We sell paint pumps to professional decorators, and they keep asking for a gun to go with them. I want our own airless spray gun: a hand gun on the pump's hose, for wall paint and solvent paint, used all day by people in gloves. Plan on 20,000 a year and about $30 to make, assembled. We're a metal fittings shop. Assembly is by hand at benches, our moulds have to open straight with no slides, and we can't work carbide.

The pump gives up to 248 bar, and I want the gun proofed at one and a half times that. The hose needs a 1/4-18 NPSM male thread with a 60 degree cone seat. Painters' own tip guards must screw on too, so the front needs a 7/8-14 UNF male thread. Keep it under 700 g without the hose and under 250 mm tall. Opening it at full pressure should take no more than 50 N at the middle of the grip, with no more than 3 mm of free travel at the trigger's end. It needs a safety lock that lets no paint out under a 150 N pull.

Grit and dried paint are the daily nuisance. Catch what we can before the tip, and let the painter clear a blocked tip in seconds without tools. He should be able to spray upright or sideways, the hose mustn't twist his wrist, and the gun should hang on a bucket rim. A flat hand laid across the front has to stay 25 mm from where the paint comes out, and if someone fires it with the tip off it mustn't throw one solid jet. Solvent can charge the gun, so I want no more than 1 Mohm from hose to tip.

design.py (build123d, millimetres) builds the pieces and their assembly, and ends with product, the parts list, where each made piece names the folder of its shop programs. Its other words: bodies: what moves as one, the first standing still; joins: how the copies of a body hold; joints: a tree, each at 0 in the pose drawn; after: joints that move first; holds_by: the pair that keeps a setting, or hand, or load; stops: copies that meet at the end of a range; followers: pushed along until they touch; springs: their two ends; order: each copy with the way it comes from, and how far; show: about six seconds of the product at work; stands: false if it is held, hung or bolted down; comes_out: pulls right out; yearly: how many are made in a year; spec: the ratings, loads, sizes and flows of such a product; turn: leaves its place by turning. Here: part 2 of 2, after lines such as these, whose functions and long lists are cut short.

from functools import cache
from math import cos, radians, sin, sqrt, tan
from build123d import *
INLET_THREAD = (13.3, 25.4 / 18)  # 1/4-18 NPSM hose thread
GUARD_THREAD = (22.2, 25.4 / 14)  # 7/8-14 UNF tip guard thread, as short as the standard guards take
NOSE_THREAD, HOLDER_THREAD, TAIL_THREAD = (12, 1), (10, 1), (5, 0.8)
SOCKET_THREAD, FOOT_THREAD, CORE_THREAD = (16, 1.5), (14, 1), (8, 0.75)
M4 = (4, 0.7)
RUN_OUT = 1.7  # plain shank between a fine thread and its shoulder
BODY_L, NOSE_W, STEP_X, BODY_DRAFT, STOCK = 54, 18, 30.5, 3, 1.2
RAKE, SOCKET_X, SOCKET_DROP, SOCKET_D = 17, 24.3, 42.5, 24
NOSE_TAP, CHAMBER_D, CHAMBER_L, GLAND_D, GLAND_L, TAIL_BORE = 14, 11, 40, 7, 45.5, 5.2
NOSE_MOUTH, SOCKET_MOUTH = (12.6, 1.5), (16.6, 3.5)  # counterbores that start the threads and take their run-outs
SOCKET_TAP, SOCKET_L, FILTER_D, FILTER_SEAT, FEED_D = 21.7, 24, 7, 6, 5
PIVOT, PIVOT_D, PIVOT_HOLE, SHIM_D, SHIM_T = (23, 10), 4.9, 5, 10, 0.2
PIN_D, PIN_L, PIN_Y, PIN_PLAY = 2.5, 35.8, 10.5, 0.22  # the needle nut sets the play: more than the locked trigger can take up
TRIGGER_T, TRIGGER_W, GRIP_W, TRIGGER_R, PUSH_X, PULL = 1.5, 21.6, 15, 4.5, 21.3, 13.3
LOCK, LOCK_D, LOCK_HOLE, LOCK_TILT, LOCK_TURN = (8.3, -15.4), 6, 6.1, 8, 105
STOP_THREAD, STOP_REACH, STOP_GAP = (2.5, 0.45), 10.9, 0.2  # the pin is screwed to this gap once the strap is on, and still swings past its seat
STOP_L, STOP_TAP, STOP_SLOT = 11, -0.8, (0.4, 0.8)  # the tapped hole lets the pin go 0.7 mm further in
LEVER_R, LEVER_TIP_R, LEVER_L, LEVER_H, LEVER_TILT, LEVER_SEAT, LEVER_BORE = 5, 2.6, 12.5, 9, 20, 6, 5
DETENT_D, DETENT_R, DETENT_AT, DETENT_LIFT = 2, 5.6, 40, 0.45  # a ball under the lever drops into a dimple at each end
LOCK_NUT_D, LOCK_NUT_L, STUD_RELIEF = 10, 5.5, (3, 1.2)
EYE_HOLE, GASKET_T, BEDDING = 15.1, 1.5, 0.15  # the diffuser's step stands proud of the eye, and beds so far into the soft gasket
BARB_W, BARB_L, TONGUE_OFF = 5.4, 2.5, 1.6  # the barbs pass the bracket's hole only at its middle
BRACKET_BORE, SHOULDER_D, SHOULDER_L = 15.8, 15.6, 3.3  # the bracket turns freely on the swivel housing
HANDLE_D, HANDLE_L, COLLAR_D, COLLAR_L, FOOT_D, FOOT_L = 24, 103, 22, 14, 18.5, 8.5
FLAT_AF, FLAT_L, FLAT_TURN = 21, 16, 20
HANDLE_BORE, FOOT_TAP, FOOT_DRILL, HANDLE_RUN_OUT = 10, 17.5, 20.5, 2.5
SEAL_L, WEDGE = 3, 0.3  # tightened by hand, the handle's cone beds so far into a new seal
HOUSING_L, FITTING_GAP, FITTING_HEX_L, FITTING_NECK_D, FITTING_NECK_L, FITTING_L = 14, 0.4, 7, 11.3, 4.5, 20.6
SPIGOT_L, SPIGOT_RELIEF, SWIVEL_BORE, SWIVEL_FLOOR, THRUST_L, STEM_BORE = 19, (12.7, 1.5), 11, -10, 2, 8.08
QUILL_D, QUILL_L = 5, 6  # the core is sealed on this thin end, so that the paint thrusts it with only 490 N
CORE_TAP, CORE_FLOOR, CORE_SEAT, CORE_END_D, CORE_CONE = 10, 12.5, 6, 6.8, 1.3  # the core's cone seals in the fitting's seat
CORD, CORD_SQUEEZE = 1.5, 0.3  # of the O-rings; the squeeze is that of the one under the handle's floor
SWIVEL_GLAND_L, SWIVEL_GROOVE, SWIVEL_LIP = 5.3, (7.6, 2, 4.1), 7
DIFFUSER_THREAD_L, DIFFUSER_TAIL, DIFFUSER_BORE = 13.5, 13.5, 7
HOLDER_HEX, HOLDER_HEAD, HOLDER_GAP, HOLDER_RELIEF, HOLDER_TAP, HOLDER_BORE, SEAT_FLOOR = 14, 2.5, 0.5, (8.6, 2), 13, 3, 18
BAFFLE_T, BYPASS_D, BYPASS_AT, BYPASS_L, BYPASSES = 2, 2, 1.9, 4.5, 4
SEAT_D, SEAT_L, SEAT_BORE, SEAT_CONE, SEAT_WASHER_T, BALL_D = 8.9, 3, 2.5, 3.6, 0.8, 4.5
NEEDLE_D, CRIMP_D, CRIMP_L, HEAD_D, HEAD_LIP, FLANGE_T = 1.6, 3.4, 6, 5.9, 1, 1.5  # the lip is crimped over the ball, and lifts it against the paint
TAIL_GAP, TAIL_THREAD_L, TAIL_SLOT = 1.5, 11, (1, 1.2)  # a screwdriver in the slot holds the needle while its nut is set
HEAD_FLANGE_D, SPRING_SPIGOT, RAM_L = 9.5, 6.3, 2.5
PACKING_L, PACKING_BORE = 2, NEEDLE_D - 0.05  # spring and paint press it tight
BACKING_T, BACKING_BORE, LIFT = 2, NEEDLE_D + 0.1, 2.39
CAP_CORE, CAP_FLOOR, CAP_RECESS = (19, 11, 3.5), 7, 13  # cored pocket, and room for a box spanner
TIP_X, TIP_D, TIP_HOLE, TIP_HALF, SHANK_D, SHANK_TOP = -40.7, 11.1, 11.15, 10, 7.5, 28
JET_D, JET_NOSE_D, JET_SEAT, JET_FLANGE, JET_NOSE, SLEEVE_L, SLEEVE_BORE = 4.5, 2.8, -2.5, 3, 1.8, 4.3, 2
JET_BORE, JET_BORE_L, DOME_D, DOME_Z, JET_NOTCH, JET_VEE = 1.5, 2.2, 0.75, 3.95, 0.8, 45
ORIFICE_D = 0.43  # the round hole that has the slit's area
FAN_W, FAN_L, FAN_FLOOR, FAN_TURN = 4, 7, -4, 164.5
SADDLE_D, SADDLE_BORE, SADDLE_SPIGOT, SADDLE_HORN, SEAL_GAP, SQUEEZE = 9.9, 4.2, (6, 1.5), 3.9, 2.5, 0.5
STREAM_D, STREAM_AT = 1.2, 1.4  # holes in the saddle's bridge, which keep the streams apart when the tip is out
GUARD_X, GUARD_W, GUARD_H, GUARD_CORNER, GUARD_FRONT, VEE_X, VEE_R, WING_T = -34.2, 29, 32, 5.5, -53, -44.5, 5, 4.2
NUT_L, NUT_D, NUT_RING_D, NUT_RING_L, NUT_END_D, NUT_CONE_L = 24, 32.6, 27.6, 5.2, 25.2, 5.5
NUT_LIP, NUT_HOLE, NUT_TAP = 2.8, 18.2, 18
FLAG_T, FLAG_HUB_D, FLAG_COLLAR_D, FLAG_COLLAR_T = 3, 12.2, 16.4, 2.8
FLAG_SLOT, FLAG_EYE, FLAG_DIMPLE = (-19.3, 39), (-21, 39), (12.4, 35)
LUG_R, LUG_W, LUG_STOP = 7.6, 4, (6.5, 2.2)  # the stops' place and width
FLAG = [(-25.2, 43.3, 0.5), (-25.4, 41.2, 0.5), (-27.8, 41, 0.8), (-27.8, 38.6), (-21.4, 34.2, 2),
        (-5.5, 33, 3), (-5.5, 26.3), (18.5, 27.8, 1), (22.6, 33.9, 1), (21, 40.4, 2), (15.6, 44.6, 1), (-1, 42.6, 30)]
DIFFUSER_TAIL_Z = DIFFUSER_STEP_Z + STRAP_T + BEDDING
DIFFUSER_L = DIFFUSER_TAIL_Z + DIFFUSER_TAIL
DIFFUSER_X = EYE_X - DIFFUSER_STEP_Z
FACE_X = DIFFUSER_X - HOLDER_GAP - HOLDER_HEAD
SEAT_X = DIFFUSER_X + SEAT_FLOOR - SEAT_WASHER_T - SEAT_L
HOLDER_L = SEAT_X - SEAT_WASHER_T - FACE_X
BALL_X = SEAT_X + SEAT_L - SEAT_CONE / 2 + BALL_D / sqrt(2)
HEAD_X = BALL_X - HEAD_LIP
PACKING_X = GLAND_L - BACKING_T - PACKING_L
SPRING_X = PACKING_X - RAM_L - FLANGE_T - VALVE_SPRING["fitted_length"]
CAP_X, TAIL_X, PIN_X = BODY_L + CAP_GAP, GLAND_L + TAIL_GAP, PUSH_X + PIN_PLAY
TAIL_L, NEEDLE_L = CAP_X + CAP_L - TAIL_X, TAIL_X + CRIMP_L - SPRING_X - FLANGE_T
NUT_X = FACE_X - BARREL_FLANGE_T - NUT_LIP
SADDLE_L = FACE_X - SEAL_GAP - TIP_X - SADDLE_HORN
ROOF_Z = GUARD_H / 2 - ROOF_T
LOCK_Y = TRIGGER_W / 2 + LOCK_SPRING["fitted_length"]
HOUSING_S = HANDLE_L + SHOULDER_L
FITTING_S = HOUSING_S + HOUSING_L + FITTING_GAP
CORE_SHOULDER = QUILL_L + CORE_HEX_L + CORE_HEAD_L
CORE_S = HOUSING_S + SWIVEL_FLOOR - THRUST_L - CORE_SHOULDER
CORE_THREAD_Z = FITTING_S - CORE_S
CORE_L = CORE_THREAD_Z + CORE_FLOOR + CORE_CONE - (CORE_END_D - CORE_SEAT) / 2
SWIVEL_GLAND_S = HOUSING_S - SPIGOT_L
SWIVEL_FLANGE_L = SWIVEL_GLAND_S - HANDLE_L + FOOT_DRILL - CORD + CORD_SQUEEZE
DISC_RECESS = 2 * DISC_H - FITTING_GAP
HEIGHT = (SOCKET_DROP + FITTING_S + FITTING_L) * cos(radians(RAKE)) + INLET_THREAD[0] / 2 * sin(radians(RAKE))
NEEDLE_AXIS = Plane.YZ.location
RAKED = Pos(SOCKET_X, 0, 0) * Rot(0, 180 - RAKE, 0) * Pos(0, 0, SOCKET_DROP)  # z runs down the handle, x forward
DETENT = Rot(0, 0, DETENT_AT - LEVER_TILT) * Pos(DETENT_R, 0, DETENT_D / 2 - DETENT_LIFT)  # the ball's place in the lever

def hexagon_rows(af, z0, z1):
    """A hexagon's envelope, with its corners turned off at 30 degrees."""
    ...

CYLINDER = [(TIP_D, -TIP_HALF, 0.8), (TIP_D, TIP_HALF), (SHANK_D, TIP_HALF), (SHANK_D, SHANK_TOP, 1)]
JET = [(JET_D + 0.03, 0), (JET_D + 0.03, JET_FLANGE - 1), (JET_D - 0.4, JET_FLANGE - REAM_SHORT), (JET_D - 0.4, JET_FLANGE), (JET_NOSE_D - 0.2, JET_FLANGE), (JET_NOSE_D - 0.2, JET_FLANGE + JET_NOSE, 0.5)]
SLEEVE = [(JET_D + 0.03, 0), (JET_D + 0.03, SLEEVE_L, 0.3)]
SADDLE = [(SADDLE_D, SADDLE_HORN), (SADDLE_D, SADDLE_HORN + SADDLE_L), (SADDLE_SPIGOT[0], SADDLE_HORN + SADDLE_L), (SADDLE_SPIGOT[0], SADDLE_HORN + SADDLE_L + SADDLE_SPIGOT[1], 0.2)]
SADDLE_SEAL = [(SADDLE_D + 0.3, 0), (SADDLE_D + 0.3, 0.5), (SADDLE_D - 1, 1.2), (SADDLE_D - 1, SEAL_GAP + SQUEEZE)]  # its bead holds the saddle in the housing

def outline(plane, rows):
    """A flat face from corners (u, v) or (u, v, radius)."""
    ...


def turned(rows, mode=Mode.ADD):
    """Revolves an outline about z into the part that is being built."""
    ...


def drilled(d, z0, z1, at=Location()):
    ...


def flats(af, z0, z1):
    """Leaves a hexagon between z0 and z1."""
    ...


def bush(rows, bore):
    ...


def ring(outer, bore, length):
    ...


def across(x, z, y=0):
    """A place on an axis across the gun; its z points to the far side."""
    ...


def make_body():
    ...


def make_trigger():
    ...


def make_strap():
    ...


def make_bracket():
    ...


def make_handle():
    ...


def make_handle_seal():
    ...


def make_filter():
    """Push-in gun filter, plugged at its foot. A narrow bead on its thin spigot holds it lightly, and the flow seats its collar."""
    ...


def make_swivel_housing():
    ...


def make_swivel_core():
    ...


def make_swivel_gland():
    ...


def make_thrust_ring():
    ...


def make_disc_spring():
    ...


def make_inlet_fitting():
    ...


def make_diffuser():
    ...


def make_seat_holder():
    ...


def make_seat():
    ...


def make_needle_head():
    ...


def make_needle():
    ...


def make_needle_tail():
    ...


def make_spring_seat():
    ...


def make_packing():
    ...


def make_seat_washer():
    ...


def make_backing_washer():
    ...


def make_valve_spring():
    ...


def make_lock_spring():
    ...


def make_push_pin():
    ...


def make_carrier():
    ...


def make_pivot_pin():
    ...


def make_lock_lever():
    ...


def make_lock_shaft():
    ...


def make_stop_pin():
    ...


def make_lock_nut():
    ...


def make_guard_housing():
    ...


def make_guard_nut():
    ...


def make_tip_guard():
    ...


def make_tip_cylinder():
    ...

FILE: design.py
def make_tip_flag():
    collar_z = GUARD_H / 2 + 0.4
    with BuildPart() as flag:
        with BuildSketch(Plane.XZ):
            add(outline(Plane.XY, FLAG))
            with Locations(FLAG_SLOT):
                SlotOverall(7.6, 1.4, mode=Mode.SUBTRACT)
            with Locations(FLAG_EYE):
                Circle(1.3, mode=Mode.SUBTRACT)
        extrude(amount=FLAG_T / 2, both=True)
        drilled(2.2, -FLAG_T, 0.2 - FLAG_T / 2, across(*FLAG_DIMPLE))
        revolve(outline(Plane.XZ, [(0, TIP_HALF), (TIP_D / 2, TIP_HALF), (TIP_D / 2, collar_z), (FLAG_COLLAR_D / 2, collar_z + 0.1, 1), (FLAG_COLLAR_D / 2, collar_z + FLAG_COLLAR_T - 0.1, 1),
                                   (FLAG_HUB_D / 2, collar_z + FLAG_COLLAR_T), (FLAG_HUB_D / 2, SHANK_TOP + 2.4, 1.5), (0, SHANK_TOP + 3.6)]), Axis.Z)
        with BuildSketch(Plane.XY.offset(ROOF_Z - 0.3)):  # the lug
            Circle(LUG_R)
            Rectangle(LUG_W, LUG_R + 1, align=(Align.CENTER, Align.MAX), mode=Mode.INTERSECT)
        extrude(amount=-2.8)
        drilled(SHANK_D, TIP_HALF, SHANK_TOP - 1)
        turned(CYLINDER, Mode.SUBTRACT)
    return flag.part

def make_orifice():
    """Carbide insert of a 517 tip. Its bore ends in a blind dome; the vee opens this to a cat's-eye slit, whose walls squeeze the paint into a flat fan."""
    root, half = JET_FLANGE + JET_NOSE - JET_NOTCH, tan(radians(JET_VEE / 2))
    with BuildPart() as jet:
        turned(JET)
        turned([(JET_BORE, 0), (JET_BORE, JET_BORE_L), (DOME_D, JET_BORE_L + 0.7), (DOME_D, DOME_Z)], Mode.SUBTRACT)
        with Locations((0, 0, DOME_Z)):
            Sphere(DOME_D / 2, mode=Mode.SUBTRACT)
        extrude(outline(Plane.XZ, [(0, root), (half, root + 1), (-half, root + 1)]), JET_D, both=True, mode=Mode.SUBTRACT)
    return jet.part


def make_orifice_sleeve():
    return bush(SLEEVE, SLEEVE_BORE)


def make_saddle():
    with BuildPart() as saddle:
        turned(SADDLE)
        drilled(SADDLE_BORE, TIP_D / 2 + BAFFLE_T, SADDLE_HORN + SADDLE_L + SADDLE_SPIGOT[1])
        with PolarLocations(STREAM_AT, BYPASSES, start_angle=45):
            drilled(STREAM_D, 0, SADDLE_HORN + SADDLE_L)
        drilled(TIP_D, -TIP_D, TIP_D, Rot(90, 0, 0))
    return saddle.part


def make_saddle_seal():
    return bush(SADDLE_SEAL, SADDLE_SPIGOT[0] - 0.15)


def make_nylon_nut(d, af, hex_h, height):
    with BuildPart() as nut:
        turned([*hexagon_rows(af, 0, hex_h), (af - 0.4, height, 0.5)])
        flats(af, 0, hex_h)
        drilled(d, 0, height)
    return nut.part


def make_nose_gasket():
    """As fitted, with the diffuser's step bedded in."""
    with BuildPart() as gasket:
        add(ring(18, NOSE_THREAD[0] + 0.2, GASKET_T))
        drilled(EYE_HOLE - 0.2, 0, BEDDING)
    return gasket.part


def make_pivot_washer():
    return ring(SHIM_D, PIVOT_HOLE, SHIM_T)


def make_ball(d):
    with BuildPart() as ball:
        Sphere(d / 2)
    return ball.part


def make_o_ring(bore):
    with BuildPart() as o_ring:
        Torus((bore + CORD) / 2, CORD / 2)
    return o_ring.part


if __name__ == "__main__":
    gun = Pos(0, 0, HEIGHT)
    tip, lock = gun * Pos(TIP_X, 0, 0), gun * across(*LOCK) * Rot(0, 0, -LOCK_TILT)
    lever = gun * across(*LOCK, -TRIGGER_W / 2) * Rot(180, 0, LEVER_TILT)
    push_pin, disc, seat_washer, shim = make_push_pin(), make_disc_spring(), make_seat_washer(), make_pivot_washer()

    def along(x, turn=0):
        return gun * NEEDLE_AXIS * Pos(0, 0, x) * Rot(0, 0, turn)

    def down(s, turn=0):
        return gun * RAKED * Pos(0, 0, s) * Rot(0, 0, turn)

    flip = Rot(0, 180, 0)
    assembly = Compound(children=[
        gun * make_body(),  # Body-1
        along(-GASKET_T) * make_nose_gasket(),  # Nose gasket-1
        along(DIFFUSER_X) * make_diffuser(),  # Diffuser-1
        *[along(x) * seat_washer for x in (SEAT_X + SEAT_L, SEAT_X - SEAT_WASHER_T)],  # Seat washer
        along(SEAT_X) * make_seat(),  # Seat-1
        along(FACE_X) * make_seat_holder(),  # Seat holder-1
        along(BALL_X) * make_ball(BALL_D),  # Ball-1
        along(HEAD_X) * make_needle_head(),  # Needle head-1
        along(SPRING_X + FLANGE_T) * make_needle(),  # Needle-1
        along(TAIL_X) * make_needle_tail(),  # Needle tail-1
        along(SPRING_X) * make_valve_spring(),  # Valve spring-1
        along(PACKING_X) * flip * make_spring_seat(),  # Spring seat-1
        along(PACKING_X) * make_packing(),  # Packing-1
        along(PACKING_X + PACKING_L) * make_backing_washer(),  # Backing washer-1
        *[Pos(0, y, 0) * along(PIN_X) * push_pin for y in (-PIN_Y, PIN_Y)],  # Push pin
        along(CAP_X) * make_carrier(),  # Carrier-1
        along(CAP_X + CAP_FLOOR) * make_nylon_nut(TAIL_THREAD[0], 8, 4.7, 6.2),  # Needle nut-1
        gun * make_trigger(),  # Trigger-1
        *[gun * across(*PIVOT, y) * shim for y in (-NOSE_W / 2 - SHIM_T, NOSE_W / 2)],  # Pivot washer
        gun * across(*PIVOT, TRIGGER_W / 2 + 0.1) * flip * make_pivot_pin(),  # Pivot pin-1
        gun * across(*PIVOT, -TRIGGER_W / 2 - 0.1) * flip * make_nylon_nut(M4[0], 7, 3.2, 5),  # Pivot nut-1
        lock * make_lock_shaft(),  # Lock shaft-1
        lever * make_lock_lever(),  # Lock lever-1
        lever * DETENT * make_ball(DETENT_D),  # Detent ball-1
        lock * Pos(STOP_REACH - STOP_L, 0, 0) * NEEDLE_AXIS * make_stop_pin(),  # Stop pin-1
        lock * Pos(0, 0, TRIGGER_W / 2) * make_lock_spring(),  # Lock spring-1
        lock * Pos(0, 0, LOCK_Y) * make_lock_nut(),  # Lock nut-1
        gun * make_strap(),  # Strap-1
        down(-SOCKET_L) * make_filter(),  # Filter-1
        down(-SOCKET_L) * make_handle_seal(),  # Handle seal-1
        down(0, -FLAT_TURN) * make_handle(),  # Handle-1
        down(HANDLE_L) * make_bracket(),  # Bracket-1
        down(HOUSING_S, -15) * make_swivel_housing(),  # Swivel housing-1
        down(CORE_S) * make_swivel_core(),  # Swivel core-1
        down(SWIVEL_GLAND_S) * flip * make_swivel_gland(),  # Swivel gland-1
        down(SWIVEL_GLAND_S - SWIVEL_GROOVE[1] - CORD / 2) * make_o_ring(QUILL_D),  # Swivel O-ring-1
        down(SWIVEL_GLAND_S - SWIVEL_FLANGE_L - (CORD - CORD_SQUEEZE) / 2) * make_o_ring(HANDLE_BORE),  # Gland O-ring-1
        down(CORE_S + CORE_SHOULDER) * make_thrust_ring(),  # Thrust ring-1
        down(HOUSING_S + HOUSING_L) * disc,  # Disc spring-1
        down(FITTING_S + DISC_RECESS) * flip * disc,  # Disc spring-2
        down(FITTING_S, 18) * make_inlet_fitting(),  # Inlet fitting-1
        along(TIP_X) * make_guard_housing(),  # Guard housing-1
        along(NUT_X) * make_guard_nut(),  # Guard nut-1
        gun * make_tip_guard(),  # Tip guard-1
        along(TIP_X) * make_saddle(),  # Saddle-1
        along(FACE_X - SEAL_GAP) * make_saddle_seal(),  # Saddle seal-1
        tip * make_tip_cylinder(),  # Tip cylinder-1
        tip * make_tip_flag(),  # Tip flag-1
        along(TIP_X + JET_SEAT + JET_FLANGE) * flip * make_orifice(),  # Orifice-1
        along(TIP_X + JET_SEAT + JET_FLANGE + SLEEVE_L) * flip * make_orifice_sleeve(),  # Orifice sleeve-1
    ])


def made(name, material, finish, *threads, **more):
    return {name: {"folder": name.lower().replace(" ", "_"), "material": material, "finish": finish, **({"threads": list(threads)} if threads else {}), **more}}


def thread(size, male, z0, z1, at=Location()):
    return {"male": male, "d": size[0], "pitch": size[1], "from": (at * Pos(0, 0, z0)).position, "to": (at * Pos(0, 0, z1)).position}


def point(x, y, z):
    return [x, y, z + HEIGHT]


def on_rake(s):
    return point(*(RAKED * Pos(0, 0, s)).position)


STAINLESS = "stainless steel 303"
BAR = 248  # working pressure
NUT_OFF = NUT_X + NUT_L - DIFFUSER_X + 1  # how far the guard nut goes until it is off
UP_RAKE = [-sin(radians(RAKE)), 0, cos(radians(RAKE))]
DOWN_RAKE, BEHIND = [-v for v in UP_RAKE], [UP_RAKE[2], 0, -UP_RAKE[0]]
FRONT, REAR, NEAR, FAR, UP = [-1, 0, 0], [1, 0, 0], [0, -1, 0], [0, 1, 0], [0, 0, 1]


def put(copy, way=None, travel=0):
    return {"put": [copy], **({"from": way, "travel": travel} if way else {})}


product = {
    "name": "Airless spray gun",
    "yearly": 20000,
    "pieces": {
        # The hose earths the gun: the gasket's seat, the socket's thread and the pivot hole are left bare, and the last two are greased
        **made("Body", "aluminium 6061-T6", "#9a0c24 anodised aluminium", thread(NOSE_THREAD, False, NOSE_MOUTH[1], NOSE_TAP, NEEDLE_AXIS),
               thread(SOCKET_THREAD, False, -SOCKET_MOUTH[1], -SOCKET_TAP, RAKED)),  # quenched and aged after forging
        **made("Diffuser", STAINLESS, "stainless steel", thread(GUARD_THREAD, True, 0, DIFFUSER_THREAD_L), thread(NOSE_THREAD, True, DIFFUSER_TAIL_Z + RUN_OUT, DIFFUSER_L),
               thread(HOLDER_THREAD, False, 0, HOLDER_TAP)),
        **made("Seat washer", "copper", "copper"),
        **made("Seat holder", STAINLESS, "stainless steel", thread(HOLDER_THREAD, True, HOLDER_HEAD + HOLDER_RELIEF[1], HOLDER_L - 2.8)),
        **made("Needle head", STAINLESS, "stainless steel"),
        **made("Needle", "stainless spring steel 301", "stainless steel"),
        **made("Needle tail", STAINLESS, "stainless steel", thread(TAIL_THREAD, True, TAIL_L - TAIL_THREAD_L, TAIL_L)),
        **made("Valve spring", "stainless steel 304", "stainless steel"),
        **made("Spring seat", "brass C360", "brass"),
        **made("Packing", "PTFE", "white plastic"),
        **made("Backing washer", "brass C360", "brass"),
        **made("Push pin", "stainless spring steel 301", "stainless steel"),
        **made("Carrier", "zinc", "chrome"),
        **made("Trigger", "structural steel S355", "nickel"),
        **made("Pivot pin", "cold-heading steel C10C", "zinc steel", thread(M4, True, TRIGGER_W + 1.2, TRIGGER_W + 5.4)),
        **made("Lock shaft", "alloy steel 42CrMo4", "nickel", thread(M4, True, LOCK_Y + STUD_RELIEF[1], LOCK_Y + LOCK_NUT_L),
               thread(STOP_THREAD, False, LOCK_D / 2 - 0.3, STOP_TAP, NEEDLE_AXIS)),
        **made("Stop pin", "alloy steel 42CrMo4", "nickel", thread(STOP_THREAD, True, 0, STOP_L / 2)),
        **made("Lock lever", "zinc", "zinc"),
        **made("Lock spring", "stainless steel 304", "stainless steel"),
        **made("Lock nut", "brass C360", "nickel", thread(M4, False, 0, LOCK_NUT_L)),
        **made("Strap", "stainless steel 304", "stainless steel"),  # half-hard strip
        **made("Handle seal", "PTFE", "white plastic"),
        # Both threads are left bare for the earth path
        **made("Handle", "aluminium 6061-T6", "aluminium", thread(SOCKET_THREAD, True, SEAL_L + 1.2 - SOCKET_L, -HANDLE_RUN_OUT), thread(FOOT_THREAD, False, HANDLE_L - FOOT_TAP, HANDLE_L)),
        **made("Bracket", "steel DC01", "nickel"),
        **made("Swivel housing", "free-cutting steel 11SMnPb30", "nickel", thread(FOOT_THREAD, True, -SPIGOT_L, -SHOULDER_L - SPIGOT_RELIEF[1])),  # electroless nickel
        **made("Swivel core", "stainless steel 420", "stainless steel", thread(CORE_THREAD, True, CORE_THREAD_Z, CORE_L - 4.3)),
        **made("Swivel gland", "brass C360", "brass"),
        **made("Thrust ring", "acetal (POM)", "white plastic"),
        **made("Inlet fitting", STAINLESS, "stainless steel", thread(CORE_THREAD, False, DISC_RECESS, CORE_TAP), thread(INLET_THREAD, True, FITTING_HEX_L + FITTING_NECK_L, FITTING_L)),
        **made("Guard housing", "brass C360", "brass"),
        **made("Guard nut", "aluminium 6061-T6", "chrome", thread(GUARD_THREAD, False, NUT_L - NUT_TAP, NUT_L)),
        **made("Tip guard", "acetal (POM)", "#dc0a18 plastic"),
        **made("Saddle", "stainless steel 420", "stainless steel"),
        **made("Saddle seal", "rubber FKM", "black rubber"),
        **made("Tip cylinder", STAINLESS, "stainless steel"),
        **made("Tip flag", "PA6-GF30", "#ffbe1e plastic"),
        **made("Orifice sleeve", STAINLESS, "stainless steel"),
        "Nose gasket": {"bought": "sealing ring DIN 7603 A 12 x 18 x 1.5", "material": "aluminium", "finish": "aluminium"},
        "Ball": {"bought": "tungsten carbide ball 4.5, grade 25", "material": "tungsten carbide", "finish": "stainless steel", "grams": 0.7},
        "Seat": {"bought": "tungsten carbide valve seat 8.9 x 2.5 x 3, lapped", "material": "tungsten carbide", "finish": "stainless steel", "grams": 2.5},
        "Orifice": {"bought": "tungsten carbide airless tip insert, size 517", "material": "tungsten carbide", "finish": "stainless steel", "grams": 0.7},
        "Detent ball": {"bought": "BALL 2", "material": "stainless steel 420"},
        "Needle nut": {"bought": "ISO7040 M5", "material": "stainless steel 304"},
        "Pivot nut": {"bought": "ISO10511 M4"},
        "Pivot washer": {"bought": "shim ring DIN 988 5 x 10 x 0.2", "material": "stainless steel 304", "finish": "stainless steel"},
        "Swivel O-ring": {"bought": "ORING 5x1.5", "material": "rubber FKM"},  # 90 Shore A
        "Gland O-ring": {"bought": "ORING 10x1.5", "material": "rubber FKM"},  # 90 Shore A
        "Disc spring": {"bought": "disc spring DIN 2093 C 16", "material": "spring steel", "finish": "zinc steel"},
        "Filter": {"bought": "push-in gun filter, 60 mesh stainless on nylon", "material": "PA6", "finish": "white plastic", "grams": 4},
    },

    "bodies": {
        "gun": ["Body-1"],
        "trigger": ["Trigger-1"],
        "lock": ["Lock shaft-1", "Lock lever-1", "Detent ball-1", "Stop pin-1", "Lock spring-1", "Lock nut-1"],
        "carrier": ["Carrier-1", "Push pin-1", "Push pin-2"],
        "needle": ["Needle-1", "Needle head-1", "Ball-1", "Needle tail-1", "Needle nut-1"],
        "nut": ["Guard nut-1"],
        "guard": ["Guard housing-1", "Tip guard-1", "Saddle-1", "Saddle seal-1"],
        "tip": ["Tip cylinder-1", "Tip flag-1", "Orifice-1", "Orifice sleeve-1"],
        "swivel": ["Swivel core-1", "Inlet fitting-1"],
    },
    "joins": [
        ["Ball-1", "Needle head-1", "crimp"], ["Needle-1", "Needle head-1", "crimp"], ["Needle-1", "Needle tail-1", "crimp"],
        ["Lock lever-1", "Lock shaft-1", "press"], ["Detent ball-1", "Lock lever-1", "press"], ["Filter-1", "Body-1", "press"],
        ["Tip guard-1", "Guard housing-1", "snap"], ["Tip flag-1", "Tip cylinder-1", "overmould"],
        ["Saddle seal-1", "Saddle-1", "press"], ["Saddle seal-1", "Guard housing-1", "press"], ["Orifice-1", "Tip cylinder-1", "press"], ["Orifice sleeve-1", "Tip cylinder-1", "press"],
        ["Swivel core-1", "Inlet fitting-1", "glue"], ["Swivel housing-1", "Handle-1", "glue"], ["Lock nut-1", "Lock shaft-1", "glue"],  # medium thread locker, on dry threads
        ["Stop pin-1", "Lock shaft-1", "glue"],  # thin thread locker, run in once the pin is set
    ],
    "joints": [
        {"name": "trigger", "type": "hinge", "on": "gun", "moves": "trigger", "at": point(PIVOT[0], 0, PIVOT[1]), "axis": NEAR, "range": [0, PULL], "after": {"lock.turn": LOCK_TURN}},
        {"name": "lock", "type": "turn-slide", "on": "trigger", "moves": "lock", "at": point(LOCK[0], 0, LOCK[1]), "axis": FAR, "range": {"turn": [0, LOCK_TURN], "slide": [-DETENT_LIFT, 0]},
         "holds_by": ["Detent ball-1", "Trigger-1"]},
        {"name": "carrier", "type": "slide", "on": "gun", "moves": "carrier", "at": point(BODY_L, 0, 0), "axis": REAR, "range": [0, LIFT]},
        {"name": "needle", "type": "slide", "on": "gun", "moves": "needle", "at": point(0, 0, 0), "axis": REAR, "range": [0, LIFT]},
        {"name": "nut", "type": "screw", "on": "gun", "moves": "nut", "at": point(NUT_X, 0, 0), "axis": FRONT, "pitch": GUARD_THREAD[1], "range": [0, 360 * NUT_OFF / GUARD_THREAD[1]], "comes_out": True},
        {"name": "fan", "type": "turn-slide", "on": "gun", "moves": "guard", "at": point(TIP_X, 0, 0), "axis": FRONT, "range": {"turn": [-FAN_TURN, FAN_TURN], "slide": [0, NUT_OFF]},
         "after": {"nut": 60}, "holds_by": ["Guard nut-1", "Guard housing-1"], "comes_out": True},
        # Halfway round, the tip also pulls out upward to be changed
        {"name": "tip", "type": "hinge", "on": "guard", "moves": "tip", "at": point(TIP_X, 0, 0), "axis": UP, "range": [0, 180], "holds_by": ["Saddle-1", "Tip cylinder-1"]},
        {"name": "swivel", "type": "hinge", "on": "gun", "moves": "swivel", "at": on_rake(FITTING_S), "axis": UP_RAKE},
    ],
    "stops": [
        {"joint": "trigger", "at": PULL, "between": ["Trigger-1", "Body-1"]},
        {"joint": "trigger", "at": 0, "between": ["Trigger-1", "Strap-1"]},
        *[{"joint": "lock.turn", "at": end, "between": ["Lock lever-1", "Trigger-1"]} for end in (0, LOCK_TURN)],
        {"joint": "needle", "at": 0, "between": ["Ball-1", "Seat-1"]},
        *[{"joint": "fan.turn", "at": end, "between": ["Tip flag-1", "Strap-1"]} for end in (-FAN_TURN, FAN_TURN)],
        *[{"joint": "tip", "at": end, "between": ["Tip flag-1", "Tip guard-1"]} for end in (0, 180)],
    ],
    "followers": [{"joint": "carrier", "between": ["Push pin-1", "Trigger-1"], "toward": -1}, {"joint": "needle", "between": ["Needle nut-1", "Carrier-1"], "toward": -1},
                  {"joint": "lock.slide", "between": ["Detent ball-1", "Trigger-1"], "toward": 1},
                  {"joint": "fan.slide", "between": ["Guard housing-1", "Guard nut-1"], "toward": 1}],  # the seal pushes it after the nut, and then the nut carries it

    "springs": [{"copy": "Valve spring-1", "from": ["needle", point(SPRING_X, 0, 0)], "to": ["gun", point(PACKING_X - RAM_L - FLANGE_T, 0, 0)]},
                {"copy": "Lock spring-1", "from": ["trigger", point(LOCK[0], TRIGGER_W / 2, LOCK[1])], "to": ["lock", point(LOCK[0], LOCK_Y, LOCK[1])]}],
    "order": [
        {"group": "needle", "steps": [
            put("Needle head-1"), put("Ball-1", FRONT, 6), put("Needle-1", REAR, 10), put("Valve spring-1", REAR, 40), put("Spring seat-1", REAR, 20),
            put("Packing-1", REAR, 15), put("Backing washer-1", REAR, 10), put("Needle tail-1", REAR, 10)]},  # lip and sleeves are drawn before they are crimped
        {"group": "diffuser", "steps": [put("Diffuser-1"), put("Seat washer-1", FRONT, 20), put("Seat-1", FRONT, 20), put("Seat washer-2", FRONT, 20), put("Seat holder-1", FRONT, 16)]},
        {"group": "trigger", "steps": [
            {"group": "lever", "steps": [put("Lock lever-1"), put("Detent ball-1", FAR, 5)]},
            put("Trigger-1"), put("Lock shaft-1", NEAR, 36), put("@lever", NEAR, 10), put("Stop pin-1", [cos(radians(LOCK_TILT)), 0, sin(radians(LOCK_TILT))], 15),
            put("Lock spring-1", FAR, 14), put("Lock nut-1", FAR, 8)]},
        {"group": "swivel", "steps": [
            {"group": "gland", "steps": [put("Swivel gland-1"), put("Swivel O-ring-1", UP_RAKE, 6)]},
            put("Swivel housing-1"), put("Thrust ring-1", UP_RAKE, 12), put("Swivel core-1", UP_RAKE, 50), put("Disc spring-1", DOWN_RAKE, 15), put("Disc spring-2", DOWN_RAKE, 15),
            put("Inlet fitting-1", DOWN_RAKE, 15), put("@gland", UP_RAKE, 8)]},
        {"group": "tip", "steps": [put("Tip cylinder-1"), put("Orifice-1", REAR, 12), put("Orifice sleeve-1", REAR, 10), put("Tip flag-1", UP, 22)]},  # a blade in its vee sets the orifice upright; the flag is moulded in place
        {"group": "guard", "steps": [
            put("Guard housing-1"), put("Guard nut-1", FRONT, 46), put("Tip guard-1", FRONT, 22),
            {**put("@tip", UP, 30), "turn": {"at": point(TIP_X, 0, 0), "axis": UP, "angle": 90}}, put("Saddle-1", REAR, 32), put("Saddle seal-1", REAR, 25)]},
        put("Body-1"), put("@needle", FRONT, 75), put("@trigger", FRONT, 35), put("Pivot washer-1", UP, 12), put("Pivot washer-2", UP, 12), put("Pivot pin-1", FAR, 30), put("Pivot nut-1", NEAR, 8),
        put("Push pin-1", REAR, 35), put("Push pin-2", REAR, 35), put("Carrier-1", REAR, 18), put("Needle nut-1", REAR, 10),
        put("Nose gasket-1", FRONT, 15), put("Strap-1", FRONT, 15), put("@diffuser", FRONT, 25),
        put("Filter-1", DOWN_RAKE, 26), put("Handle seal-1", DOWN_RAKE, 102), put("Handle-1", DOWN_RAKE, 102), put("Gland O-ring-1", DOWN_RAKE, 24),
        {"put": ["Bracket-1"], "path": [[TONGUE_OFF * v for v in BEHIND], [10 * v for v in DOWN_RAKE]]}, put("@swivel", DOWN_RAKE, 26), put("@guard", FRONT, 22),
    ],
    "show": [
        {"move": {"lock.turn": LOCK_TURN}, "seconds": 0.8}, {"move": {"trigger": PULL}, "seconds": 0.9}, {"move": {"trigger": 0}, "seconds": 0.6},
        {"move": {"tip": 180, "swivel": 120}, "seconds": 1}, {"move": {"trigger": PULL}, "seconds": 0.5}, {"move": {"trigger": 0}, "seconds": 0.5},
        {"move": {"tip": 0, "swivel": 0}, "seconds": 1}, {"move": {"lock.turn": 0}, "seconds": 0.7},
    ],
    "stands": False,
    "spec": {
        "size": [158, None, 222], "grams": 620,
        "mates": [["Inlet fitting-1", "NPSM 1/4"], ["Diffuser-1", "7/8-14 UNF"]],
        "work": [{"drive": "trigger", "by": "hand", "out": "needle", "travel": LIFT, "newtons": 290}],
        "loads": [{"in": copy, "bar": BAR} for copy in ("Body-1", "Handle-1", "Diffuser-1", "Swivel core-1", "Inlet fitting-1")] + [
            {"on": "Trigger-1", "newtons": 150, "way": REAR, "at": point(-5, 0, -80)}, {"on": "Inlet fitting-1", "newtons": 150, "way": BEHIND, "at": on_rake(FITTING_S + FITTING_L)},
            {"joint": "tip", "newton_metres": 1.5}, {"joint": "lock.turn", "newton_metres": 0.5}],
        "flows": [{"of": "paint", "bar": BAR, "in": on_rake(FITTING_S + FITTING_L - 2), "out": point(TIP_X + FAN_FLOOR - 0.8, 0, 0), "open": {"lock.turn": LOCK_TURN, "trigger": PULL, "needle": LIFT},
                   "shut": {"trigger": 0, "needle": 0}, "bore": ORIFICE_D}],
    },
}
